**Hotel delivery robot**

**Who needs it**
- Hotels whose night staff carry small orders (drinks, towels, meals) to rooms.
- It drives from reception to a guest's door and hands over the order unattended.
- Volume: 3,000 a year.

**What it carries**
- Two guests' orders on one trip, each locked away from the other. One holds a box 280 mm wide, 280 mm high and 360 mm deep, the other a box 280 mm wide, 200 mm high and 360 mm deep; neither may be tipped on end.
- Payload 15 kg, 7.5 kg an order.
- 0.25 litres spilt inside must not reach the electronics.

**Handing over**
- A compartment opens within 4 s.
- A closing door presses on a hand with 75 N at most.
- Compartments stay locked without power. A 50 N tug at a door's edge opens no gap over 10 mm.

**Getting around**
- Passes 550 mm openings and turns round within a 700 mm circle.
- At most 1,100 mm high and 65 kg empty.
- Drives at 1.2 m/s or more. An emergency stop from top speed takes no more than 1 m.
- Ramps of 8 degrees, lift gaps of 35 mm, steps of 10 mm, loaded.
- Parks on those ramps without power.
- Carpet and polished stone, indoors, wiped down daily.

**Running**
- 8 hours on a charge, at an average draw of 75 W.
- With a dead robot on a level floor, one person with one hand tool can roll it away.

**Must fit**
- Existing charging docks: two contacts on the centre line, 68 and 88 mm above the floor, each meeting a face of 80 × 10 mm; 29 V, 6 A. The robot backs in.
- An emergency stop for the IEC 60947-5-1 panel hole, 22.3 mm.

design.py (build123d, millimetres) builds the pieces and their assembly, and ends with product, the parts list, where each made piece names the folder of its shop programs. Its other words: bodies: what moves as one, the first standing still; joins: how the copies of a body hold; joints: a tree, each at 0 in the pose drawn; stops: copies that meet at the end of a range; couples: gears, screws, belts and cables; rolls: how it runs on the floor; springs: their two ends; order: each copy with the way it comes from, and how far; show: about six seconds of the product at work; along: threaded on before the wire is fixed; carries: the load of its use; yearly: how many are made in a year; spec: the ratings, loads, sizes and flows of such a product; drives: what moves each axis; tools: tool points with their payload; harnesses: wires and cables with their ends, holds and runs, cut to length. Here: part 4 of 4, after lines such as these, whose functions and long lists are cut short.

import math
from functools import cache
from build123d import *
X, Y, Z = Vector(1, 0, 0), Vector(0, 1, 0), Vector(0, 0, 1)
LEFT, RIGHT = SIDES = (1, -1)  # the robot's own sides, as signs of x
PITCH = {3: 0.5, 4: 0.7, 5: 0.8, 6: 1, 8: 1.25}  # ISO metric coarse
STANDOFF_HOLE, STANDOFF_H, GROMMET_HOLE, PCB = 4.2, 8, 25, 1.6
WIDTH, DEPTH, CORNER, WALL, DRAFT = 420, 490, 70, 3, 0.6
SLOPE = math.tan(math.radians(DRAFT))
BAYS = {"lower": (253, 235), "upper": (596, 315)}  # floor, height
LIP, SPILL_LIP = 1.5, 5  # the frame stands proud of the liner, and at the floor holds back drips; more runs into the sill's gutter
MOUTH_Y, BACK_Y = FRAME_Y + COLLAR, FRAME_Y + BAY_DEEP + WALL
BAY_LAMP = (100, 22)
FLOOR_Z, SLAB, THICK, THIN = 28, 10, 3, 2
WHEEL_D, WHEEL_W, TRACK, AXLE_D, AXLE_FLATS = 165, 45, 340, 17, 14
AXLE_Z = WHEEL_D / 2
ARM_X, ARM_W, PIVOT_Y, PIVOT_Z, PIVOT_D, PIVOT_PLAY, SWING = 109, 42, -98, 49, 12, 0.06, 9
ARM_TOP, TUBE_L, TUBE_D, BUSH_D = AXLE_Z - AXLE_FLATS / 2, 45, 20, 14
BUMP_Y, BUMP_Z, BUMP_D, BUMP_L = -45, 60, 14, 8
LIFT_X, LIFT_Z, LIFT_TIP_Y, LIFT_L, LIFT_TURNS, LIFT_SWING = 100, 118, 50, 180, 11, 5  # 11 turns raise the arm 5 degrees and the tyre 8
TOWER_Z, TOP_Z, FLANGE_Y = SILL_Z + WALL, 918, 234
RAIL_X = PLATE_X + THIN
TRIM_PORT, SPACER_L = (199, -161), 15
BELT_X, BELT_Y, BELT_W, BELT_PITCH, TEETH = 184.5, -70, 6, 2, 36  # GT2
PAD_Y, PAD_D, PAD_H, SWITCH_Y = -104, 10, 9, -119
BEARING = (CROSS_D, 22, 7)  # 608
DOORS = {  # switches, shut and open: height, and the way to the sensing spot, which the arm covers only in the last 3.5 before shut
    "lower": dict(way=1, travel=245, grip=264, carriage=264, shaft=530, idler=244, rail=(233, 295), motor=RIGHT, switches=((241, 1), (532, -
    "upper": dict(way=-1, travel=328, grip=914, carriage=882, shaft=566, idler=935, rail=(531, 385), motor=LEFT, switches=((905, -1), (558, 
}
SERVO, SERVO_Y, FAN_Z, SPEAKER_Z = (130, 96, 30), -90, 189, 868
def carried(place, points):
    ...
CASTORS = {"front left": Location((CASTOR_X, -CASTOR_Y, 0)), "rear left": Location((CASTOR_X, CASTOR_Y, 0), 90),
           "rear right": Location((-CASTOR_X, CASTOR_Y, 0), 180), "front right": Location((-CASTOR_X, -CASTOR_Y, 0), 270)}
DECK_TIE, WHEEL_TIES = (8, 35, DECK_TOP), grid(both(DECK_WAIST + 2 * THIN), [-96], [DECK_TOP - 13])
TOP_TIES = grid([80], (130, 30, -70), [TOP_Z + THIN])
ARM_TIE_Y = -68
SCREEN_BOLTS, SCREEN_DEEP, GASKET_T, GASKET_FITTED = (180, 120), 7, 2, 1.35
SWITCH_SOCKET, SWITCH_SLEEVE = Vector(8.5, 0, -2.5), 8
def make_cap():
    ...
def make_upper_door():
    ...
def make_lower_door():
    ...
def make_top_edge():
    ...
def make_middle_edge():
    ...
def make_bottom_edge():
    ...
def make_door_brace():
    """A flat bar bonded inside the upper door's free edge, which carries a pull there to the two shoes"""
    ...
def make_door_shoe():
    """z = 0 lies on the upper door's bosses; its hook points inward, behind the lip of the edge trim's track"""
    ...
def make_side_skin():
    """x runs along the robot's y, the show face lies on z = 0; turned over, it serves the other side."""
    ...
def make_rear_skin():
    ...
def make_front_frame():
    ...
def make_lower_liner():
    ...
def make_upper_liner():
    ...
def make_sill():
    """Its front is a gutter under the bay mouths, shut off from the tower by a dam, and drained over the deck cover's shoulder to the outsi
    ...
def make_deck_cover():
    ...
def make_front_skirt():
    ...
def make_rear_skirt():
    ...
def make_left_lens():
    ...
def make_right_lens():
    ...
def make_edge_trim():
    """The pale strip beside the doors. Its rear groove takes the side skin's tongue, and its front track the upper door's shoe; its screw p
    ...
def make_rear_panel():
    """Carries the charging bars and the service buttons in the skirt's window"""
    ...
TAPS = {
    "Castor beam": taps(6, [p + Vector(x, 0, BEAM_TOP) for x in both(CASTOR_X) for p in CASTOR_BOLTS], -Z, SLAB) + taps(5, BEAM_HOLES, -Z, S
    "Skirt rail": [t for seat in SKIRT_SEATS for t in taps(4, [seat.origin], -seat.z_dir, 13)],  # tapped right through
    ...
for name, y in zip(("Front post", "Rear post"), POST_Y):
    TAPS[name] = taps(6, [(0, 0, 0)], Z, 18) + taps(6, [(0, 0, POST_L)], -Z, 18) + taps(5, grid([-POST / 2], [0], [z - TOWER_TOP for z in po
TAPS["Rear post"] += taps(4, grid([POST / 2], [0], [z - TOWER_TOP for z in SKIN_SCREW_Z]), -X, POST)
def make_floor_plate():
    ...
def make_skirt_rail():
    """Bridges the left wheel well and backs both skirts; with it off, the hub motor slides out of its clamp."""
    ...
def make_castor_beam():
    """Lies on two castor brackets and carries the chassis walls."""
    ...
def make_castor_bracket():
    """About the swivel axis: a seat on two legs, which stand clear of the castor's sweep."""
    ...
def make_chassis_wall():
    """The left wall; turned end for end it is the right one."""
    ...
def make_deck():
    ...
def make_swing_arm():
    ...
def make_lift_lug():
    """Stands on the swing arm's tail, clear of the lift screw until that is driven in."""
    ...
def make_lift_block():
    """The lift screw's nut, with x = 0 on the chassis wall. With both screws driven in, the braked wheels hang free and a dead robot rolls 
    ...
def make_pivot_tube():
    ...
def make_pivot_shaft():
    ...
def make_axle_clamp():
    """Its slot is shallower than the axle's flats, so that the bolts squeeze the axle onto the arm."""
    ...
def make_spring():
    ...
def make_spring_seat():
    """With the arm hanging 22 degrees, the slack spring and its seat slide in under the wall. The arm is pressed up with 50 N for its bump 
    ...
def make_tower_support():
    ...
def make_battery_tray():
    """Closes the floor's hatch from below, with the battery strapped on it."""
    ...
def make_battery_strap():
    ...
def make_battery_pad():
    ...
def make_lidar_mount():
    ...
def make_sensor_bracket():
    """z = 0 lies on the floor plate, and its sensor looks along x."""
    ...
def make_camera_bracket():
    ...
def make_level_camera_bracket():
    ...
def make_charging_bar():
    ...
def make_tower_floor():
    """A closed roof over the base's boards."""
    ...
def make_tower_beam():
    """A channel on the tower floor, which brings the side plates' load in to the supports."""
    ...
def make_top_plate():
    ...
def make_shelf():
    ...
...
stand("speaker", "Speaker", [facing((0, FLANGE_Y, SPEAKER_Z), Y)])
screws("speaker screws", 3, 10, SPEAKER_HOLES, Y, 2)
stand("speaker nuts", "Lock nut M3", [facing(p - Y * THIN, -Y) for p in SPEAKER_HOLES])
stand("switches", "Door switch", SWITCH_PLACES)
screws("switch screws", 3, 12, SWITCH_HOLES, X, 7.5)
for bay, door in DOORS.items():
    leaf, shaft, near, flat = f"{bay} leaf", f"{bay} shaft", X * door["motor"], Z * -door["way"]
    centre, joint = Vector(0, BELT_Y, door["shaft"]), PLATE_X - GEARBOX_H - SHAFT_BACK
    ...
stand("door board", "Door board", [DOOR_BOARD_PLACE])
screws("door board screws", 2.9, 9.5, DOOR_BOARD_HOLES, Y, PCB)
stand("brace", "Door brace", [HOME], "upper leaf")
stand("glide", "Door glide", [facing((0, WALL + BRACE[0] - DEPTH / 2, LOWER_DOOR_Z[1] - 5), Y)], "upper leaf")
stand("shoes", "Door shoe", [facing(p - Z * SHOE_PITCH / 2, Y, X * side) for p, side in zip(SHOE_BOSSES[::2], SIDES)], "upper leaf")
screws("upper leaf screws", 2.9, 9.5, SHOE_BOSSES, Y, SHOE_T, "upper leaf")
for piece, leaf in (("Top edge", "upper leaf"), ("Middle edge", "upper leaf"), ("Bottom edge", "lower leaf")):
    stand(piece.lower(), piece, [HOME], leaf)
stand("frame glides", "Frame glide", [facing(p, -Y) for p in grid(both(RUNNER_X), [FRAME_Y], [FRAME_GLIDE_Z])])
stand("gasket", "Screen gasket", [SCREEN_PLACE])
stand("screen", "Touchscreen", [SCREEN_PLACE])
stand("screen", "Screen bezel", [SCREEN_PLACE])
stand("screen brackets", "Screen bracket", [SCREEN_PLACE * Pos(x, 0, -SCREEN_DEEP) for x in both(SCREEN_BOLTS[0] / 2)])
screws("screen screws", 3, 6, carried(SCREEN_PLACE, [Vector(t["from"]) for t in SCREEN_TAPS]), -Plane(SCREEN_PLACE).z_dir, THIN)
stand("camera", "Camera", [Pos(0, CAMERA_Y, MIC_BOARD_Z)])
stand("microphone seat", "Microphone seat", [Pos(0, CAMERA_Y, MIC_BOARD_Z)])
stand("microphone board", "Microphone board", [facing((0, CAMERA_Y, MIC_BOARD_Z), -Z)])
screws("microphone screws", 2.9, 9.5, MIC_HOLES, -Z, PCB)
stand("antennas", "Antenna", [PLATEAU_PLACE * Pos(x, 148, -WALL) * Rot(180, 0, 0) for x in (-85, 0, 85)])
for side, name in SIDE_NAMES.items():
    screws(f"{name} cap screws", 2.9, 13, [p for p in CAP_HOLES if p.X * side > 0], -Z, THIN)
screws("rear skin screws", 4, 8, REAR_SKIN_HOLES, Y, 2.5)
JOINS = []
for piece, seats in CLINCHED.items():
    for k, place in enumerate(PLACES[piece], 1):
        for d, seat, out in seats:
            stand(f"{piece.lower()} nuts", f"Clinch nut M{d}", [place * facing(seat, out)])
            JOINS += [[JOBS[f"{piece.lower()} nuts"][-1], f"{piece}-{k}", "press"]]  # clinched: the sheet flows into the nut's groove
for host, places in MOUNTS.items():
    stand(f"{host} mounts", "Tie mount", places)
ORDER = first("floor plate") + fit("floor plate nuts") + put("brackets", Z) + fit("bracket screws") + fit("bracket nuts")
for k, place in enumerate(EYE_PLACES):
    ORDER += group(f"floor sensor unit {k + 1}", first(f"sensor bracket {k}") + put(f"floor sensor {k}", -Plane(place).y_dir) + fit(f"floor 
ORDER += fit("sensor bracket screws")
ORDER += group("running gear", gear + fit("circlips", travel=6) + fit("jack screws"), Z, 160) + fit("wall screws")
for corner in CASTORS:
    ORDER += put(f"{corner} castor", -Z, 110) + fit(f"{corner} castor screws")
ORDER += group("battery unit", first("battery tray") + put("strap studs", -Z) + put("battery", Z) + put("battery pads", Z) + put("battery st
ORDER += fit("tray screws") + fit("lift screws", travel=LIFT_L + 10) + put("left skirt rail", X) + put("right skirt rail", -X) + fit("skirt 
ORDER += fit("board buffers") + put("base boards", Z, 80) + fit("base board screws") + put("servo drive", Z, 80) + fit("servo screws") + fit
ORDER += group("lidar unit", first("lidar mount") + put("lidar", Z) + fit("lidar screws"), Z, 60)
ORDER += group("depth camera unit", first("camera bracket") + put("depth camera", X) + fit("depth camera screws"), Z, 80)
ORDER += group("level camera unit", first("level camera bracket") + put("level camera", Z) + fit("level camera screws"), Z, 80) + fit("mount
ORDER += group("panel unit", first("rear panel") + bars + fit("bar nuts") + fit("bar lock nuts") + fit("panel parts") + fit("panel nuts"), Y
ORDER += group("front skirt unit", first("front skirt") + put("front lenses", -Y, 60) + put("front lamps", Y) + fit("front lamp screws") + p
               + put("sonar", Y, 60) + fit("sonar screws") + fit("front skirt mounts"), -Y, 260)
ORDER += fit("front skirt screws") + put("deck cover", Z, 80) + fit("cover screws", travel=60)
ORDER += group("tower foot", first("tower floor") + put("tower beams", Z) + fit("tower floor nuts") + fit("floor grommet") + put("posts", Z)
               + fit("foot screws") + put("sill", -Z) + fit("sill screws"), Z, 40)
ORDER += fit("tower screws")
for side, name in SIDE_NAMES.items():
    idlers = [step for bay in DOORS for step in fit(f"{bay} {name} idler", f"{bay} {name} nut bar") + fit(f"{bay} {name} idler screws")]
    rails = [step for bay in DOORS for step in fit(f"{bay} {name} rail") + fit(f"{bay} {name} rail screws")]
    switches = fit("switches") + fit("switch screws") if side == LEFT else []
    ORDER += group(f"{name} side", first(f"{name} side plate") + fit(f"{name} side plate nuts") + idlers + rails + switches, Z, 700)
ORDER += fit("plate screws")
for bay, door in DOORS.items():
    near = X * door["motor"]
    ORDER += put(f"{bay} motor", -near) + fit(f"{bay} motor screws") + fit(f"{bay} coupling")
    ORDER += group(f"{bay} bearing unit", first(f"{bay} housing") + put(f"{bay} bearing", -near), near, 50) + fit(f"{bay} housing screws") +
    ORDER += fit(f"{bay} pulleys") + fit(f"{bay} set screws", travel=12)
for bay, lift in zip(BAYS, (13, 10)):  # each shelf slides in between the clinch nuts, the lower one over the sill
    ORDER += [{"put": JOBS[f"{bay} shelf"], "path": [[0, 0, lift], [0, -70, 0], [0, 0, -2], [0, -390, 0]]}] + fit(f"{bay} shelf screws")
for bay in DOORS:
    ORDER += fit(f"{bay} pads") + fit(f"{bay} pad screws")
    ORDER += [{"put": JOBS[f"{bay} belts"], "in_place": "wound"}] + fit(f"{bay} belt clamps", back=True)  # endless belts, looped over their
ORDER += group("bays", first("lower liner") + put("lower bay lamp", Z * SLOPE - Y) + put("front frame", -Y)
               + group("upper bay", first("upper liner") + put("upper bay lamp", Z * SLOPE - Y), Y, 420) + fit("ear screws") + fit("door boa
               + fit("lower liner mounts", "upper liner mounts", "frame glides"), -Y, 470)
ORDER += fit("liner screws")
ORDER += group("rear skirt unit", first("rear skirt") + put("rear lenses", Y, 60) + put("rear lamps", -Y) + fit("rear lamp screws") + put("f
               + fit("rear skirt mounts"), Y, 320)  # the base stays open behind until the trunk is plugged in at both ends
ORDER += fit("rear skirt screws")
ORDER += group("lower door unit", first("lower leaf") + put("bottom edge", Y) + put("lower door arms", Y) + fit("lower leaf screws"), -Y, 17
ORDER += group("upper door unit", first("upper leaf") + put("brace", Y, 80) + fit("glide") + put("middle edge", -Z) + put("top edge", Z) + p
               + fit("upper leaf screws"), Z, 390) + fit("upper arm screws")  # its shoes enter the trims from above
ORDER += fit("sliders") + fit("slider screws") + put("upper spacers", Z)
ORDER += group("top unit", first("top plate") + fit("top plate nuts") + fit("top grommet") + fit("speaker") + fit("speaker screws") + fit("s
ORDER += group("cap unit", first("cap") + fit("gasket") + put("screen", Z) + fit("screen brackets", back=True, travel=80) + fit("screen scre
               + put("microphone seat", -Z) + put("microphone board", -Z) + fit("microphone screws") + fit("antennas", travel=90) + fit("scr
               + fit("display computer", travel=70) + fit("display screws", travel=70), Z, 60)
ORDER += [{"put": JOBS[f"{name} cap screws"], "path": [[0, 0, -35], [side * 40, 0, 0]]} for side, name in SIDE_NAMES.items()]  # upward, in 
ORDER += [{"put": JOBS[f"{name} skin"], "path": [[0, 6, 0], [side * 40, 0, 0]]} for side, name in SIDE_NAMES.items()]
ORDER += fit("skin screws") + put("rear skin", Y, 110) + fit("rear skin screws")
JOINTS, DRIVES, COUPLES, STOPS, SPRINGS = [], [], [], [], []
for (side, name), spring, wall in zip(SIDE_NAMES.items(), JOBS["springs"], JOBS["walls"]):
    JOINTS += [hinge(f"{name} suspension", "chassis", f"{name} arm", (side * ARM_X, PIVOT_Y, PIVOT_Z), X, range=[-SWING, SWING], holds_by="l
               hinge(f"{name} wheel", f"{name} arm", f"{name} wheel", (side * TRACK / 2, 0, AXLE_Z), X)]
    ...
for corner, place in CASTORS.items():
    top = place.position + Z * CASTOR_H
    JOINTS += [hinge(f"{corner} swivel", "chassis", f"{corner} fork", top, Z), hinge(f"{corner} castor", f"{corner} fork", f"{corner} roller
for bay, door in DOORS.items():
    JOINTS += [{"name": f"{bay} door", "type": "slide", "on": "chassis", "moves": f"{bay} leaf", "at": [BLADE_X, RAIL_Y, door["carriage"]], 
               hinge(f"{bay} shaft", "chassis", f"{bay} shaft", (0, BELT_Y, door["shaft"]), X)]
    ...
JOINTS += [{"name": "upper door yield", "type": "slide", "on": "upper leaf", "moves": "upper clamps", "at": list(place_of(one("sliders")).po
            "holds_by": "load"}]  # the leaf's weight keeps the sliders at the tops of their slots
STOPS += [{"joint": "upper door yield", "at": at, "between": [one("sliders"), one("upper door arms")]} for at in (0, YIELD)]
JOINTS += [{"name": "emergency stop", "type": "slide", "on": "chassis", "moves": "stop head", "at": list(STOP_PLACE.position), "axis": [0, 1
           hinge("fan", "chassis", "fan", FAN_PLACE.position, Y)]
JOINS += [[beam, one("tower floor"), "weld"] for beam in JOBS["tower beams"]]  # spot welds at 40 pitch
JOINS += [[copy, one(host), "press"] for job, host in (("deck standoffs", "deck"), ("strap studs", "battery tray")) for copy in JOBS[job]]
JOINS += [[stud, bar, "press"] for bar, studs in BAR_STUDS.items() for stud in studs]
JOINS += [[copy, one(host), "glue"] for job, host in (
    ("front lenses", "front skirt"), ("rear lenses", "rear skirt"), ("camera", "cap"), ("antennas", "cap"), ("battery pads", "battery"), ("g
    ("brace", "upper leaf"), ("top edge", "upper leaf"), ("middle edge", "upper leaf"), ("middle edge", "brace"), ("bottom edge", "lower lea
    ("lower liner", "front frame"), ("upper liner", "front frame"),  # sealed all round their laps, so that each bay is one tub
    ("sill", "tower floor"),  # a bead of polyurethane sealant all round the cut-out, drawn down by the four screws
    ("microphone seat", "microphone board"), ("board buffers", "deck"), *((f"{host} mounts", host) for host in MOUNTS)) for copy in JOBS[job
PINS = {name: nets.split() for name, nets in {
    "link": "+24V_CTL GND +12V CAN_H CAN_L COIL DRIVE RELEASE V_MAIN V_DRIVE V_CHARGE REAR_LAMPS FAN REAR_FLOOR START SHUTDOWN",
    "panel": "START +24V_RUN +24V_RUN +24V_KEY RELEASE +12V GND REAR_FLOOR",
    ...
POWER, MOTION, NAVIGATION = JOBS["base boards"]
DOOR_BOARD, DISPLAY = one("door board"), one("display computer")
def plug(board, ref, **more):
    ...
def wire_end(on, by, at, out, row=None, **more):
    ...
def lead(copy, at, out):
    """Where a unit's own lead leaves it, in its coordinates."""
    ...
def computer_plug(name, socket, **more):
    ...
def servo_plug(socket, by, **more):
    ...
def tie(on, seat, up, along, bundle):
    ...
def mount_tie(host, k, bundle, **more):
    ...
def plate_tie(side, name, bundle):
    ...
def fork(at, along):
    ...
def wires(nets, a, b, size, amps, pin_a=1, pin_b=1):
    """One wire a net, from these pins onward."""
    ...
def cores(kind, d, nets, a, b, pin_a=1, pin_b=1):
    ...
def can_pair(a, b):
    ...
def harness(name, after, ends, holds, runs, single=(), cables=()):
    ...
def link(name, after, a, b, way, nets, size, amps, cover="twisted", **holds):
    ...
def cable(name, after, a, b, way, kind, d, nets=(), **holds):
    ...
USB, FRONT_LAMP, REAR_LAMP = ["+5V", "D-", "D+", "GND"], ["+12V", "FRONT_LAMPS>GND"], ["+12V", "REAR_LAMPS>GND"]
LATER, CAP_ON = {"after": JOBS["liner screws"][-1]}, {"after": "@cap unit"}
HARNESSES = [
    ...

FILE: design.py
    harness("Door switches", "upper belt clamps",
            {"board": plug(DOOR_BOARD, "J5", **LATER),
             **{f"s{k}": wire_end(copy, "JST ZH 3", (place_of(copy) * Pos(SWITCH_SOCKET)).position, -X, Y, keyed="by the length of its branch") for k, copy in enumerate(JOBS["switches"])}},
            {**{name: plate_tie(LEFT, name, 2.2) for name in ("low", "high", "shelf")}, **{name: plate_tie(LEFT, name, 4.8) for name in ("middle", "window", "rear")},
             "back": mount_tie("lower liner", 3, 4.8, **LATER), "y1": fork((169, -104, 527), Z), "y2": fork((170, -80, 505), Y)},
            [["s0", 165, [167, -113, 262], [169, -104, 300], "low"], ["low", 120, [171, -98, 490], "y2"], ["s1", 55, [167, -116, 518], [169, -102, 507], "y2"], ["s2", 150, [167, -113, 886], "high"],
             ["high", 124, "shelf"], {"via": ["shelf", 118, [170, -102, 600], "y1"], "cover": "sleeve"},  # it lies on the edge of the shelf
             ["s3", 32, [167, -112, 545], "y1"], ["y1", 40, [169, -99, 510], "y2"],
             {"via": ["y2", 42, "middle", 95, "window", 93, "rear", 172, [169, 184, 505], [160, 200, 450], [138, 199, 420], "back"], "cover": "tape"},
             ["back", 68, [88, 206, 416], [74, 224, 416], "board"]],
            [wire for k in range(4) for wire in wires(PINS["switches"][3 * k:3 * k + 3], "board", f"s{k}", "AWG26", 0.02, 3 * k + 1)]),
    link("Lower bay lamp", "door board screws", lead(one("lower bay lamp"), (-20, BAY_LAMP[1] + 3, 7), Y), plug(DOOR_BOARD, "J6"), [110, "t1", 103, "t2", 103, "t3", 130, [-20, 195, 489], [-20, 218, 470]],
         ["+12V_BAYS", "LOWER_LAMP"], "AWG26", 0.15,
         **{name: {"by": "tape", "on": one("lower liner"), **fork((-20, y, sum(BAYS["lower"]) + LIP + WALL + 1 - (y - MOUTH_Y) * SLOPE), Y)} for name, y in (("t1", -80), ("t2", 20), ("t3", 120))}),
    harness("Head", "head screws",  # its one plug to the cap hangs on a loop, so that the cap lifts 200
            {"door": plug(DOOR_BOARD, "J2"), "display": computer_plug("display", "trunk", **CAP_ON), "lamp": lead(one("upper bay lamp"), (45, BAY_LAMP[1] + 3, 10), Y),
             "speaker": wire_end(one("speaker"), "solder", (0, FLANGE_Y - 18, SPEAKER_Z), -Y, X, pitch=5)},
            {**{f"t{k + 1}": mount_tie("upper liner", k, 5.4) for k in range(3)}, "y": fork((75, 195, 938), X), "s": fork((45, 208, 900), Z),
             **{f"t{k}": tie(one("top plate"), seat, Z, Y, 2) for k, seat in enumerate(TOP_TIES, 4)}},
            [{"via": ["door", 212, [45, 224, 475], [45, 208, 615], "t1", 103, "t2", 103, "t3", 54, "s", 65, [46, 211, 921], [56, 202, 936], "y",
                      260, [130, 190, 936], [152, 166, 932], [130, 146, 930], [60, 164, 930], [-15, 169, 931], "display"], "cover": "braid"},
             ["speaker", 70, [12, 205, 870], [40, 208, 882], "s"], ["y", 80, [92, 184, 932], [82, 152, 922], "t4", 103, "t5", 103, "t6", 126, [55, -150, 922], "lamp"]],
            wires(PINS["head"][:4], "door", "display", "AWG26", 0.5) + wires(PINS["head"][6:], "door", "lamp", "AWG26", 0.15, 7) + wires(["SPK+", "SPK-"], "speaker", "display", "AWG26", 0.6, 1, 7),
            can_pair("door", "display")),
    harness("Screen", "display screws",
            {"a": lead(one("screen"), (0, 30, -SCREEN_DEEP), -Z), "b": computer_plug("display", "screen")}, {},
            [{"via": ["a", 125, [0, 30, 940], [0, 60, 934], [0, 90, 935], "b"], "cover": "tape"}],
            wires(["+12V", "+12V", "GND", "GND"], "a", "b", "AWG28", 0.25),
            [cores("2x0.08 twisted pair", 1.6, [f"{pair}-", f"{pair}+"], "a", "b", 5 + 2 * k, 5 + 2 * k) for k, pair in enumerate(("CLK", "LANE0", "LANE1", "LANE2", "D"))]),
    link("Microphones", "display screws", plug(one("microphone board"), "J1"), computer_plug("display", "microphones"),
         [105, [-15, -115, 943], "t", 180, [-35, 20, 948], [-35, 85, 936]], PINS["microphones"], "AWG28", 0.02, "tape", t=mount_tie("screen", 1, 3.4)),
    cable("Camera", "display screws", lead(one("camera"), (6, 0, -7), X), computer_plug("display", "camera"),
          [150, [30, -168, 932], [35, -120, 942], "t", 180, [35, 20, 948], [35, 84, 934]], "USB cable", 2.6, USB, t=mount_tie("screen", 0, 2.6)),
]
for side, name in SIDE_NAMES.items():
    brake_way = [170, [124, -80, 176], [126, -30, 172], [116, 14, 184]] if side == LEFT else [130, [-120, -80, 176], [-92, -50, 164], "deck", 145, [-10, -18, 176], [26, 16, 186]]
    HARNESSES += [harness(f"{name.title()} wheel", "deck mounts",
                          {"motor": wire_end(one(f"{name} hub motor"), "lead", (side * LEAD_X, -AXLE_D / 2, AXLE_Z), -Y), "phases": servo_plug(("phases", side), "MR30"),
                           "feedback": servo_plug(("feedback", side), "JST PHD 2x4"), "brake": plug(MOTION, "J6" if side == LEFT else "J7")},  # the screen ends on the eighth pin
                          {"t": tie(one(f"{name} arm"), (side * ARM_X, ARM_TIE_Y, ARM_TOP), Z, Y, 8), "y": tie(one("deck"), WHEEL_TIES[SIDES.index(side)], X * side, Z, 8),
                           **({"deck": mount_tie("deck", 3, 2)} if side == RIGHT else {})},
                          [{"via": ["motor", 75, [side * 134, -32, 82], [side * 116, -50, 80], "t", 90, [side * 117, -99, 98], "y"], "cover": "sleeve"},
                           ["y", 85, [side * 118, -102, 172], "phases"], ["y", 90, [side * 118, -91, 174], "feedback"], ["y", *brake_way, "brake"]],
                          wires("UVW", "motor", "phases", "AWG18 silicone", 8) + wires(PINS[name], "motor", "brake", "AWG26 flex", 0.25, 4),
                          [cores("7x0.08 screened robot cable", 3.8, PINS["feedback"], "motor", "feedback", 6)])]
for bay, door in DOORS.items():
    side, motor = door["motor"], one(f"{bay} motor")
    HARNESSES += [link(f"{bay.title()} motor", "upper belt clamps", wire_end(motor, "JST PH 6", (place_of(motor) * Pos(MOTOR_SOCKET)).position, Y, Z), plug(DOOR_BOARD, "J4" if side == LEFT else "J3", **LATER),
                       [108, "rear", 170, [side * 171, 188, 535], [side * 162, 208, 492], [side * 136, 202, 464], "back", 73, [side * 88, 206, 456], [side * 72, 222, 446]],
                       PINS[bay], "AWG26", 0.8, "tape", rear=plate_tie(side, "motor", 3.6), back=mount_tie("lower liner", 1 + SIDES.index(side), 3.6, **LATER))]
for k, (antenna, socket, length) in enumerate(zip(JOBS["antennas"], carried(BOARD_PLACES["display"], AERIAL_SOCKETS[::-1]), (125, 130, 125)), 1):
    side = LEFT if k == 3 else RIGHT
    way = [[-18, 86, 952], [-23, 110, 953], [-25, 145, 955]] if k == 2 else [[side * 82, 105, 958], [side * 62, 150, 956]]
    HARNESSES += [cable(f"Antenna {k}", "display screws", lead(antenna, (0, 0, 2), Z), wire_end(DISPLAY, "U.FL", socket, -Z, exit=[side, 0, 0]), [length, *way], "coax", 1.13)]


def copies(piece, shape):
    return [place * shape for place in PLACES[piece]]


def screw_copies(piece):
    return copies(piece, make_screw(*SCREWS[piece]))


if __name__ == "__main__":
    assembly = Compound(children=[
        *copies("Cap", make_cap()),  # Cap
        *copies("Upper door", make_upper_door()),  # Upper door
        *copies("Lower door", make_lower_door()),  # Lower door
        *copies("Side skin", make_side_skin()),  # Side skin
        *copies("Rear skin", make_rear_skin()),  # Rear skin
        *copies("Edge trim", make_edge_trim()),  # Edge trim
        *copies("Front frame", make_front_frame()),  # Front frame
        *copies("Lower liner", make_lower_liner()),  # Lower liner
        *copies("Upper liner", make_upper_liner()),  # Upper liner
        *copies("Sill", make_sill()),  # Sill
        *copies("Deck cover", make_deck_cover()),  # Deck cover
        *copies("Front skirt", make_front_skirt()),  # Front skirt
        *copies("Rear skirt", make_rear_skirt()),  # Rear skirt
        *copies("Left lamp lens", make_left_lens()),  # Left lamp lens
        *copies("Right lamp lens", make_right_lens()),  # Right lamp lens
        *copies("Rear panel", make_rear_panel()),  # Rear panel
        *copies("Charging bar", make_charging_bar()),  # Charging bar
        *copies("Floor plate", make_floor_plate()),  # Floor plate
        *copies("Castor bracket", make_castor_bracket()),  # Castor bracket
        *copies("Chassis wall", make_chassis_wall()),  # Chassis wall
        *copies("Castor beam", make_castor_beam()),  # Castor beam
        *copies("Skirt rail", make_skirt_rail()),  # Skirt rail
        *copies("Deck", make_deck()),  # Deck
        *copies("Swing arm", make_swing_arm()),  # Swing arm
        *copies("Lift lug", make_lift_lug()),  # Lift lug
        *copies("Lift block", make_lift_block()),  # Lift block
        *copies("Pivot tube", make_pivot_tube()),  # Pivot tube
        *copies("Pivot shaft", make_pivot_shaft()),  # Pivot shaft
        *copies("Axle clamp", make_axle_clamp()),  # Axle clamp
        *copies("Spring", make_spring()),  # Spring
        *copies("Spring seat", make_spring_seat()),  # Spring seat
        *copies("Tower support", make_tower_support()),  # Tower support
        *copies("Battery tray", make_battery_tray()),  # Battery tray
        *copies("Battery strap", make_battery_strap()),  # Battery strap
        *copies("Battery pad", make_battery_pad()),  # Battery pad
        *copies("Lidar mount", make_lidar_mount()),  # Lidar mount
        *copies("Camera bracket", make_camera_bracket()),  # Camera bracket
        *copies("Level camera bracket", make_level_camera_bracket()),  # Level camera bracket
        *copies("Sensor bracket", make_sensor_bracket()),  # Sensor bracket
        *copies("Tower floor", make_tower_floor()),  # Tower floor
        *copies("Tower beam", make_tower_beam()),  # Tower beam
        *copies("Top plate", make_top_plate()),  # Top plate
        *copies("Shelf", make_shelf()),  # Shelf
        *copies("Front post", make_front_post()),  # Front post
        *copies("Rear post", make_rear_post()),  # Rear post
        *copies("Left side plate", make_left_side_plate()),  # Left side plate
        *copies("Right side plate", make_right_side_plate()),  # Right side plate
        *copies("Lower door arm", make_lower_door_arm()),  # Lower door arm
        *copies("Left door arm", make_left_door_arm()),  # Left door arm
        *copies("Right door arm", make_right_door_arm()),  # Right door arm
        *copies("Belt clamp", make_belt_clamp()),  # Belt clamp
        *copies("Door slider", make_door_slider()),  # Door slider
        *copies("Idler nut bar", make_idler_nut_bar()),  # Idler nut bar
        *copies("Door glide", make_door_glide()),  # Door glide
        *copies("Frame glide", make_frame_glide()),  # Frame glide
        *copies("Door brace", make_door_brace()),  # Door brace
        *copies("Door shoe", make_door_shoe()),  # Door shoe
        *copies("Top edge", make_top_edge()),  # Top edge
        *copies("Middle edge", make_middle_edge()),  # Middle edge
        *copies("Bottom edge", make_bottom_edge()),  # Bottom edge
        *copies("Bearing housing", make_bearing_housing()),  # Bearing housing
        *copies("Cross shaft", make_cross_shaft()),  # Cross shaft
        *copies("Screen bracket", make_screen_bracket()),  # Screen bracket
        *copies("Screen gasket", make_screen_gasket()),  # Screen gasket
        *copies("Microphone seat", make_microphone_seat()),  # Microphone seat
        *copies("Power board", make_power_board()),  # Power board
        *copies("Motion board", make_motion_board()),  # Motion board
        *copies("Door board", make_door_board()),  # Door board
        *copies("Lamp board", make_lamp_board()),  # Lamp board
        *copies("Microphone board", make_microphone_board()),  # Microphone board
        *copies("Hub stator", make_hub_stator()),  # Hub stator
        *copies("Hub rotor", make_hub_rotor()),  # Hub rotor
        *copies("Hub brake", make_hub_brake()),  # Hub brake
        *copies("Tyre", make_tyre()),  # Tyre
        *copies("Hub bearing", make_ring(AXLE_D + 0.04, (35, 0, 10))),  # Hub bearing
        *copies("Castor plate", make_castor_plate()),  # Castor plate
        *copies("Castor fork", make_castor_fork()),  # Castor fork
        *copies("Castor wheel", make_castor_wheel()),  # Castor wheel
        *copies("Pivot bush", make_ring(PIVOT_D, (BUSH_D, -11, 0), (20, 0, 1))),  # Pivot bush
        *copies("Circlip", make_circlip()),  # Circlip
        *copies("Bump stop", make_ring(6.1, (BUMP_D, 0, BUMP_L))),  # Bump stop
        *copies("End pad", make_ring(3.1, (PAD_D, 0, PAD_H))),  # End pad
        *copies("Board buffer", make_ring(0, (8, 0, STANDOFF_H - THIN))),  # Board buffer
        *copies("Battery", make_battery()),  # Battery
        *copies("Servo drive", make_servo_drive()),  # Servo drive
        *copies("Navigation computer", make_computer("navigation")),  # Navigation computer
        *copies("Display computer", make_computer("display")),  # Display computer
        *copies("Lidar", make_lidar()),  # Lidar
        *copies("Sonar", make_sonar()),  # Sonar
        *copies("Depth camera", make_depth_camera()),  # Depth camera
        *copies("Floor sensor", make_floor_sensor()),  # Floor sensor
        *copies("Camera", make_ring(0, (12, -10, 13.5))),  # Camera
        *copies("Antenna", make_box(60, 10, 2)),  # Antenna
        *copies("Touchscreen", make_screen()),  # Touchscreen
        *copies("Screen bezel", make_bezel()),  # Screen bezel
        *copies("Speaker", make_speaker()),  # Speaker
        *copies("Fan frame", make_fan_frame()),  # Fan frame
        *copies("Fan rotor", make_fan_rotor()),  # Fan rotor
        *copies("Bay lamp", make_bay_lamp()),  # Bay lamp
        *copies("Stop button", make_stop_body()),  # Stop button
        *copies("Stop button head", make_stop_head()),  # Stop button head
        *copies("Stop button nut", make_nut(22, 26, 5)),  # Stop button nut
        *copies("Power button", make_panel_part()),  # Power button
        *copies("Release button", make_panel_part((7, 1.6))),  # Release button
        *copies("Service port", make_panel_part((8.4, 2.6))),  # Service port
        *copies("Panel nut", make_nut(16, 19, 3)),  # Panel nut
        *copies("Door motor", make_door_motor()),  # Door motor
        *copies("Door motor shaft", make_door_motor_shaft()),  # Door motor shaft
        *copies("Door motor worm", make_door_motor_worm()),  # Door motor worm
        *copies("Coupling", make_coupling()),  # Coupling
        *copies("Pulley", make_pulley(True)),  # Pulley
        *copies("Idler", make_pulley(False)),  # Idler
        *copies("Idler sleeve", make_ring(5.1, (13, RAIL_X - BELT_X, -4.8), (10, -4.8, 4.8), (13, 4.8, 5.5))),  # Idler sleeve
        *copies("Lower belt", make_belt("lower")),  # Lower belt
        *copies("Upper belt", make_belt("upper")),  # Upper belt
        *copies("Lower rail", make_rail("lower")),  # Lower rail
        *copies("Lower carriage", make_carriage()),  # Lower carriage
        *copies("Upper rail", make_rail("upper")),  # Upper rail
        *copies("Upper carriage", make_carriage()),  # Upper carriage
        *copies("Door switch", make_door_switch()),  # Door switch
        *copies("Bearing outer ring", make_ring(12.6, (BEARING[1], 0, BEARING[2]))),  # Bearing outer ring
        *copies("Bearing inner ring", make_ring(BEARING[0], (12.5, 0, BEARING[2]))),  # Bearing inner ring
        *copies("Grommet", make_ring(19, (29, -2, 0), (GROMMET_HOLE, 0, THIN), (29, THIN, THIN + 2))),  # Grommet
        *copies("Tie mount", make_tie_mount()),  # Tie mount
        *copies("Spacer", make_ring(3.2, (7, 0, SPACER_L))),  # Spacer
        *copies("Standoff", make_ring(3, (STANDOFF_HOLE, 0, STANDOFF_H))),  # Standoff
        *copies("Clinch nut M3", make_clinch_nut(3)),  # Clinch nut M3
        *copies("Clinch nut M4", make_clinch_nut(4)),  # Clinch nut M4
        *copies("Clinch nut M5", make_clinch_nut(5)),  # Clinch nut M5
        *copies("Stud M4", make_ring(0, (4, 0, 15))),  # Stud M4
        *copies("Stud M5", make_ring(0, (5, 0, 12))),  # Stud M5
        *copies("Set screw", make_set_screw()),  # Set screw
        *copies("Thin nut M4", make_nut(4, 7, 2)),  # Thin nut M4
        *copies("Lock nut M3", make_nut(3, 5.5, 2.4, 1.6)),  # Lock nut M3
        *copies("Lock nut M4", make_nut(4, 7, 3.2, 1.8)),  # Lock nut M4
        *copies("Lock nut M5", make_nut(5, 8, 4.7, 1.5)),  # Lock nut M5
        *copies("Lock nut M6", make_nut(6, 10, 5.2, 1.8)),  # Lock nut M6
        *copies("Lock nut M8", make_nut(8, 13, 6.8, 2.4)),  # Lock nut M8
        *copies("Lift screw", make_screw("ISO4762", 8, LIFT_L)),  # Lift screw
        *screw_copies("Cap screw M3x8"),  # Cap screw M3x8
        *screw_copies("Cap screw M5x16"),  # Cap screw M5x16
        *screw_copies("Screw M3x5"),  # Screw M3x5
        *screw_copies("Screw M3x6"),  # Screw M3x6
        *screw_copies("Screw M3x10"),  # Screw M3x10
        *screw_copies("Screw M3x12"),  # Screw M3x12
        *screw_copies("Screw M3x14"),  # Screw M3x14
        *screw_copies("Screw M3x25"),  # Screw M3x25
        *screw_copies("Screw M4x6"),  # Screw M4x6
        *screw_copies("Screw M4x8"),  # Screw M4x8
        *screw_copies("Screw M4x10"),  # Screw M4x10
        *screw_copies("Screw M4x12"),  # Screw M4x12
        *screw_copies("Screw M5x8"),  # Screw M5x8
        *screw_copies("Screw M5x12"),  # Screw M5x12
        *screw_copies("Screw M5x14"),  # Screw M5x14
        *screw_copies("Screw M5x16"),  # Screw M5x16
        *screw_copies("Screw M5x20"),  # Screw M5x20
        *screw_copies("Screw M6x12"),  # Screw M6x12
        *screw_copies("Screw M6x16"),  # Screw M6x16
        *screw_copies("Screw M6x20"),  # Screw M6x20
        *screw_copies("Tapping screw 2.9x9.5"),  # Tapping screw 2.9x9.5
        *screw_copies("Tapping screw 2.9x13"),  # Tapping screw 2.9x13
        *screw_copies("Tapping screw 2.9x16"),  # Tapping screw 2.9x16
    ])


def made(folder, material, finish, **more):
    return {"folder": folder, "material": material, "finish": finish, **more}


def unit(name, material, finish, grams, **more):
    return {"bought": name, "material": material, "finish": finish, "grams": grams, **more}


def barrel(male, d, pitch, to):
    return [{"male": male, "d": d, "pitch": pitch, "from": [0, 0, 0], "to": [0, 0, to]}]


NAVY = "#252c42 paint"
WHITE, OPAL, BLACK, ZINC, GREEN = "#eeeeec plastic", "#bfdcff plastic", "black paint", "zinc steel", "#1c6b3c plastic"
HUB_MOTOR = "servo hub motor 6.5 inch, 24 V 200 W, 7 N m, 15 N m peak, Hall sensors, 1024-line encoder, spring-applied brake 8 N m, two sealed 6003 bearings"
CASTOR = "swivel castor, top plate 62 x 62, 75 x 24 polyurethane, 50 kg"
DOOR_MOTOR = "worm gear motor 24 V 0.8 A, 100 rpm, 0.65 N m, 40:1 gearbox 58 x 40, two 8 mm shafts, Hall encoder, hexagon tail for hand winding"
IDLER = "timing belt idler GT2, 36 teeth, on ball bearings, bore 5"
RAILS = {bay: f"profile rail and carriage miniature 12, standard, {door['rail'][1]} long, 2.84 kN" for bay, door in DOORS.items()}
SCREEN = "touch display 11 inch, 12 V 5 W, with white cover glass"
FAN = "axial fan 50 x 50 x 10, 12 V 1.2 W, 18 m3/h"
STOP = "emergency stop button 22 mm, low 38 mm head, twist release, 2 NC"

product = {
    "name": "Hotel delivery robot",
    "yearly": 3000,
    "pieces": {
        "Cap": made("cap", "PC-ABS", WHITE),
        "Upper door": made("upper_door", "PC-ABS", NAVY),
        "Lower door": made("lower_door", "PC-ABS", NAVY),
        "Side skin": made("side_skin", "ABS", NAVY),
        "Rear skin": made("rear_skin", "ABS", NAVY),

        "Edge trim": made("edge_trim", "aluminium 6063-T6", "#eeeeec paint", threads=TAPS["Edge trim"]),
        "Front frame": made("front_frame", "ABS", WHITE),
        "Lower liner": made("lower_liner", "ABS", WHITE),
        "Upper liner": made("upper_liner", "ABS", WHITE),
        "Sill": made("sill", "ABS", WHITE),
        "Deck cover": made("deck_cover", "ABS", WHITE),
        "Front skirt": made("front_skirt", "PC-ABS", WHITE),
        "Rear skirt": made("rear_skirt", "PC-ABS", WHITE),
        "Left lamp lens": made("left_lens", "PC", OPAL),
        "Right lamp lens": made("right_lens", "PC", OPAL),
        "Rear panel": made("rear_panel", "PC-ABS V0", "black plastic"),
        "Charging bar": made("charging_bar", "copper", "nickel"),
        "Floor plate": made("floor_plate", "mild steel S235", BLACK),
        "Castor bracket": made("castor_bracket", "mild steel S235", ZINC),
        "Chassis wall": made("chassis_wall", "mild steel S235", BLACK, threads=TAPS["Chassis wall"]),
        "Castor beam": made("castor_beam", "aluminium 6061-T6", "aluminium", threads=TAPS["Castor beam"]),
        "Skirt rail": made("skirt_rail", "aluminium 6061-T6", "aluminium", threads=TAPS["Skirt rail"]),
        "Deck": made("deck", "steel DC01", ZINC),
        "Swing arm": made("swing_arm", "mild steel S235", ZINC, threads=TAPS["Swing arm"]),
        "Lift lug": made("lift_lug", "mild steel S235", ZINC),
        "Lift block": made("lift_block", "aluminium 6061-T6", "aluminium", threads=TAPS["Lift block"]),
        "Pivot tube": made("pivot_tube", "mild steel S235", ZINC),
        "Pivot shaft": made("pivot_shaft", "alloy steel 42CrMo4", "blackened steel"),
        "Axle clamp": made("axle_clamp", "aluminium 6061-T6", "aluminium", threads=TAPS["Axle clamp"]),
        "Spring": made("spring", "spring steel", "blackened steel"),
        "Spring seat": made("spring_seat", "aluminium 6061-T6", "aluminium"),
        "Tower support": made("tower_support", "free-cutting steel 11SMnPb30", ZINC, threads=TAPS["Tower support"]),
        "Battery tray": made("battery_tray", "steel DC01", BLACK),
        "Battery strap": made("battery_strap", "steel DC01", ZINC),
        "Battery pad": made("battery_pad", "foam", "black foam"),
        "Lidar mount": made("lidar_mount", "steel DC01", ZINC),
        "Camera bracket": made("camera_bracket", "steel DC01", ZINC),
        "Level camera bracket": made("level_camera_bracket", "steel DC01", ZINC),
        "Sensor bracket": made("sensor_bracket", "steel DC01", ZINC),
        "Tower floor": made("tower_floor", "steel DC01", ZINC),
        "Tower beam": made("tower_beam", "mild steel S235", ZINC),
        "Top plate": made("top_plate", "aluminium 5052-H32", "aluminium"),
        "Shelf": made("shelf", "aluminium 5052-H32", "aluminium"),
        "Front post": made("front_post", "aluminium 6063-T6", "aluminium", threads=TAPS["Front post"]),
        "Rear post": made("rear_post", "aluminium 6063-T6", "aluminium", threads=TAPS["Rear post"]),
        "Left side plate": made("left_side_plate", "steel DC01", BLACK),
        "Right side plate": made("right_side_plate", "steel DC01", BLACK),
        "Lower door arm": made("lower_door_arm", "steel DC01", ZINC),
        "Left door arm": made("left_door_arm", "steel DC01", ZINC),
        "Right door arm": made("right_door_arm", "steel DC01", ZINC),
        "Belt clamp": made("belt_clamp", "acetal (POM)", WHITE),
        "Door slider": made("door_slider", "acetal (POM)", WHITE),
        "Idler nut bar": made("idler_nut_bar", "mild steel S235", ZINC, threads=TAPS["Idler nut bar"]),
        "Door glide": made("door_glide", "felt", "black felt"),
        "Frame glide": made("frame_glide", "felt", "black felt"),
        "Door brace": made("door_brace", "structural steel S355", ZINC),
        "Door shoe": made("door_shoe", "acetal (POM)", "black plastic"),
        "Bearing housing": made("bearing_housing", "PA6-GF30", "black plastic"),
        "Cross shaft": made("cross_shaft", "stainless steel 303", "stainless steel"),
        "Screen bracket": made("screen_bracket", "steel DC01", ZINC),
        "Screen gasket": made("screen_gasket", "foam", "grey foam"),
        "Microphone seat": made("microphone_seat", "foam", "black foam"),
        "Power board": made("power_board", "FR4", GREEN),
        "Motion board": made("motion_board", "FR4", GREEN),
        "Door board": made("door_board", "FR4", GREEN),
        "Lamp board": made("lamp_board", "FR4", WHITE),
        "Microphone board": made("microphone_board", "FR4", GREEN),
        "Hub stator": unit(HUB_MOTOR, "steel", "steel", 1450),
        "Hub rotor": unit(HUB_MOTOR, "aluminium", "dark grey paint", 1200),
        "Hub brake": unit(HUB_MOTOR, "steel", "steel", 230),
        "Tyre": unit(HUB_MOTOR, "rubber", "black rubber", 400),
        "Hub bearing": unit(HUB_MOTOR, "bearing steel", "steel", 39),
        "Castor plate": unit(CASTOR, "steel", ZINC, 110),
        "Castor fork": unit(CASTOR, "steel", ZINC, 160),
        "Castor wheel": unit(CASTOR, "rubber", "dark grey rubber", 85),
        "Pivot bush": unit("flanged plain bush 12 x 14 x 12, flange 20, plastic", "filled pa6 with solid lubricant", "dark grey plastic", 1),
        "Circlip": unit("shaft circlip DIN 471 12 x 1, groove 11.5 x 1.1", "spring steel", "blackened steel", 0.5, flexible=True),
        "Bump stop": unit("rubber buffer bush 14 x 8, bore 6", "rubber", "black rubber", 2),
        "End pad": unit("rubber buffer bush 10 x 9, bore 3", "rubber", "black rubber", 1),
        "Board buffer": unit("self-adhesive rubber buffer 8 x 6", "rubber", "black rubber", 0.4),
        "Top edge": unit("self-adhesive hollow silicone P profile 14 x 6, cut to 470", "silicone", "#252c42 rubber", 31),
        "Middle edge": unit("self-adhesive hollow silicone profile 14 x 6, cut to 500", "silicone", "#eeeeec rubber", 26),
        "Bottom edge": unit("self-adhesive hollow silicone P profile 14 x 6, cut to 320", "silicone", "#eeeeec rubber", 21),
        "Battery": unit("LiFePO4 battery pack 25.6 V 25 Ah with protection board, thermistor, coulomb-counting gauge on CAN, and XT60 lead", "ABS", "#2c5aa8 plastic", 5500),
        "Servo drive": unit("dual hub servo drive 24 V, 2 x 10 A, 30 A peak, CAN, enable input, separate logic supply", "aluminium", BLACK, 420),
        "Navigation computer": unit("single-board navigation computer 12 V 15 W with heat sink, CAN and inertial sensor", "FR4", GREEN, 210),
        "Display computer": unit("Android board 12 V 6 W with CAN, 4G, Wi-Fi, LoRa and amplifier", "FR4", GREEN, 90),
        "Lidar": unit("2D lidar 25 m, 12 V 2.5 W, scan plane 43 over its foot", "PC", "black plastic", 190, threads=LIDAR_TAPS),
        "Sonar": unit("ultrasonic range module 5 V 0.1 W, two 10 mm transducers", "FR4", "black plastic", 9),
        "Depth camera": unit("time-of-flight depth camera 5 V 1.5 W, USB, 70 x 60 degrees, 4 m range", "aluminium", "#eeeeec paint", 15, threads=DEPTH_TAPS),
        "Floor sensor": unit("multi-zone time-of-flight cliff and obstacle sensor 12 V 0.3 W, 45 degrees, NPN", "PBT", "black plastic", 10, threads=EYE_TAPS),
        "Camera": unit("USB camera 5 V 0.5 W in a 12 mm barrel with cover glass", "aluminium", "black plastic", 6),
        "Antenna": unit("adhesive antenna 60 x 10 with U.FL lead", "FR4", "black plastic", 3),
        "Touchscreen": unit(SCREEN, "aluminium", "#79bdf0 paint", 430, threads=SCREEN_TAPS),
        "Screen bezel": unit(SCREEN, "PC", "white plastic", 50),
        "Speaker": unit("voice loudspeaker 40 mm square, 8 ohm, 3 W", "steel", BLACK, 45),
        "Fan frame": unit(FAN, "PBT", "black plastic", 12),
        "Fan rotor": unit(FAN, "PBT", "black plastic", 7),
        "Bay lamp": unit("slide-in LED cabinet light 12 V 1.5 W with diffuser", "PC", OPAL, 22),
        "Stop button": unit(STOP, "PA6", "black plastic", 22, threads=barrel(True, 22, 1.5, -14)),
        "Stop button head": unit(STOP, "PA6", "#b8232f plastic", 10),
        "Stop button nut": unit("panel nut M22 x 1.5", "PA6", "grey plastic", 3, threads=barrel(False, 22, 1.5, 5)),
        "Power button": unit("short momentary push switch 16 mm, 36 V 2 A", "stainless steel", "stainless steel", 16, threads=barrel(True, 16, 1, -22)),
        "Release button": unit("short key switch 16 mm, 36 V 2 A, one changeover contact, key trapped when turned", "stainless steel", "stainless steel", 16, threads=barrel(True, 16, 1, -22)),
        "Service port": unit("USB-C panel socket 16 mm", "stainless steel", "stainless steel", 14, threads=barrel(True, 16, 1, -22)),
        "Panel nut": unit("panel nut M16 x 1", "brass", "nickel", 3, threads=barrel(False, 16, 1, 3)),
        "Door motor": unit(DOOR_MOTOR, "zinc alloy", "zinc alloy", 375, threads=GEARBOX_TAPS),
        "Door motor shaft": unit(DOOR_MOTOR, "steel", "steel", 26),
        "Door motor worm": unit(DOOR_MOTOR, "steel", "steel", 28),
        "Coupling": unit("rigid set-screw coupling 8 x 8, 16 x 24", "aluminium", "aluminium", 10, threads=COUPLING_TAPS),
        "Pulley": unit("GT2 timing pulley 36 teeth, bore 8, one set screw", "aluminium 6061", "aluminium", 12.5, threads=PULLEY_TAPS),
        "Idler": unit(IDLER, "aluminium 6061", "aluminium", 10),
        "Idler sleeve": unit(IDLER, "steel", "steel", 7),
        "Lower belt": unit("timing belt round-tooth 2 mm, 6 wide, endless, 644 long, 322 teeth", "rubber", "black rubber", 5, flexible=True),
        "Upper belt": unit("timing belt round-tooth 2 mm, 6 wide, endless, 810 long, 405 teeth", "rubber", "black rubber", 6, flexible=True),
        "Lower rail": unit(RAILS["lower"], "bearing steel", "ground steel", 185),
        "Lower carriage": unit(RAILS["lower"], "bearing steel", "ground steel", 34, threads=CARRIAGE_TAPS),
        "Upper rail": unit(RAILS["upper"], "bearing steel", "ground steel", 234),
        "Upper carriage": unit(RAILS["upper"], "bearing steel", "ground steel", 34, threads=CARRIAGE_TAPS),
        "Door switch": unit("flat inductive proximity switch 12 V, NPN, 4 mm range, rear socket", "PBT", "#e08a1e plastic", 8),
        "Bearing outer ring": {"bought": "BEARING 608"},
        "Bearing inner ring": {"bought": "BEARING 608"},
        "Grommet": unit("open rubber cable grommet 25 / 19", "rubber", "black rubber", 3),
        "Tie mount": unit("adhesive cable tie mount 19 x 19", "ABS", "white plastic", 0.7),
        "Spacer": unit("aluminium spacer 7 x 3.2 x 15", "aluminium", "aluminium", 1.2),
        "Standoff": {"bought": "STANDOFF M3x8"},
        "Clinch nut M3": {"bought": "CLINCH M3"},
        "Clinch nut M4": {"bought": "CLINCH M4"},
        "Clinch nut M5": {"bought": "CLINCH M5"},
        "Stud M4": {"bought": "STUD M4x15"},
        "Stud M5": {"bought": "STUD M5x12"},
        "Set screw": {"bought": "ISO4026 M4x4"},
        "Lift screw": unit("socket head cap screw M8 x 180, 8.8, fully threaded, with a nylon locking patch", "steel", ZINC, 65, threads=barrel(True, 8, PITCH[8], -LIFT_L)),
        "Thin nut M4": {"bought": "ISO4035 M4"},
        "Lock nut M3": {"bought": "ISO10511 M3"},
        "Lock nut M4": {"bought": "ISO10511 M4"},
        "Lock nut M5": {"bought": "ISO7040 M5"},
        "Lock nut M6": {"bought": "ISO7040 M6"},
        "Lock nut M8": {"bought": "ISO7040 M8"},
        **{piece: {"bought": f"{standard} {'M' * (standard != 'TAPPING')}{d}x{length}"} for piece, (standard, d, length) in SCREWS.items()},
    },
    "bodies": BODIES,
    "joins": JOINS,
    "joints": JOINTS,
    "stops": STOPS,
    "couples": COUPLES,
    "springs": SPRINGS,
    "drives": DRIVES,
    "rolls": {"along": [0, -1, 0], "wheels": [[f"{name} wheel", JOBS[f"{name} hub motor"][2]] for name in SIDE_NAMES.values()]
              + [[f"{corner} castor", JOBS[f"{corner} castor"][2]] for corner in CASTORS]},
    "tools": [{"on": one(f"{bay} liner"), "at": [0, 0, floor], "payload_kg": 7.5} for bay, (floor, _) in BAYS.items()],
    "carries": [{"on": [one(f"{bay} liner")], "newtons": 75} for bay in BAYS],
    "harnesses": HARNESSES,
    "order": ORDER,
    "show": [{"light": True, "seconds": 0.3}, {"move": {"roll": 600}, "seconds": 1.5}, {"move": {"upper door": DOORS["upper"]["travel"]}, "seconds": 2.8}, {"move": {"upper door": 0}, "seconds": 2.8},
             {"move": {"lower door": DOORS["lower"]["travel"]}, "seconds": 2.1}, {"move": {"lower door": 0}, "seconds": 2.1}, {"move": {"roll": 0}, "seconds": 1.5}],
    "spec": {"size": [WIDTH, DEPTH, 1000], "grams": 57000, "volts": 25.6, "watts": 75, "run_hours": 8},
}
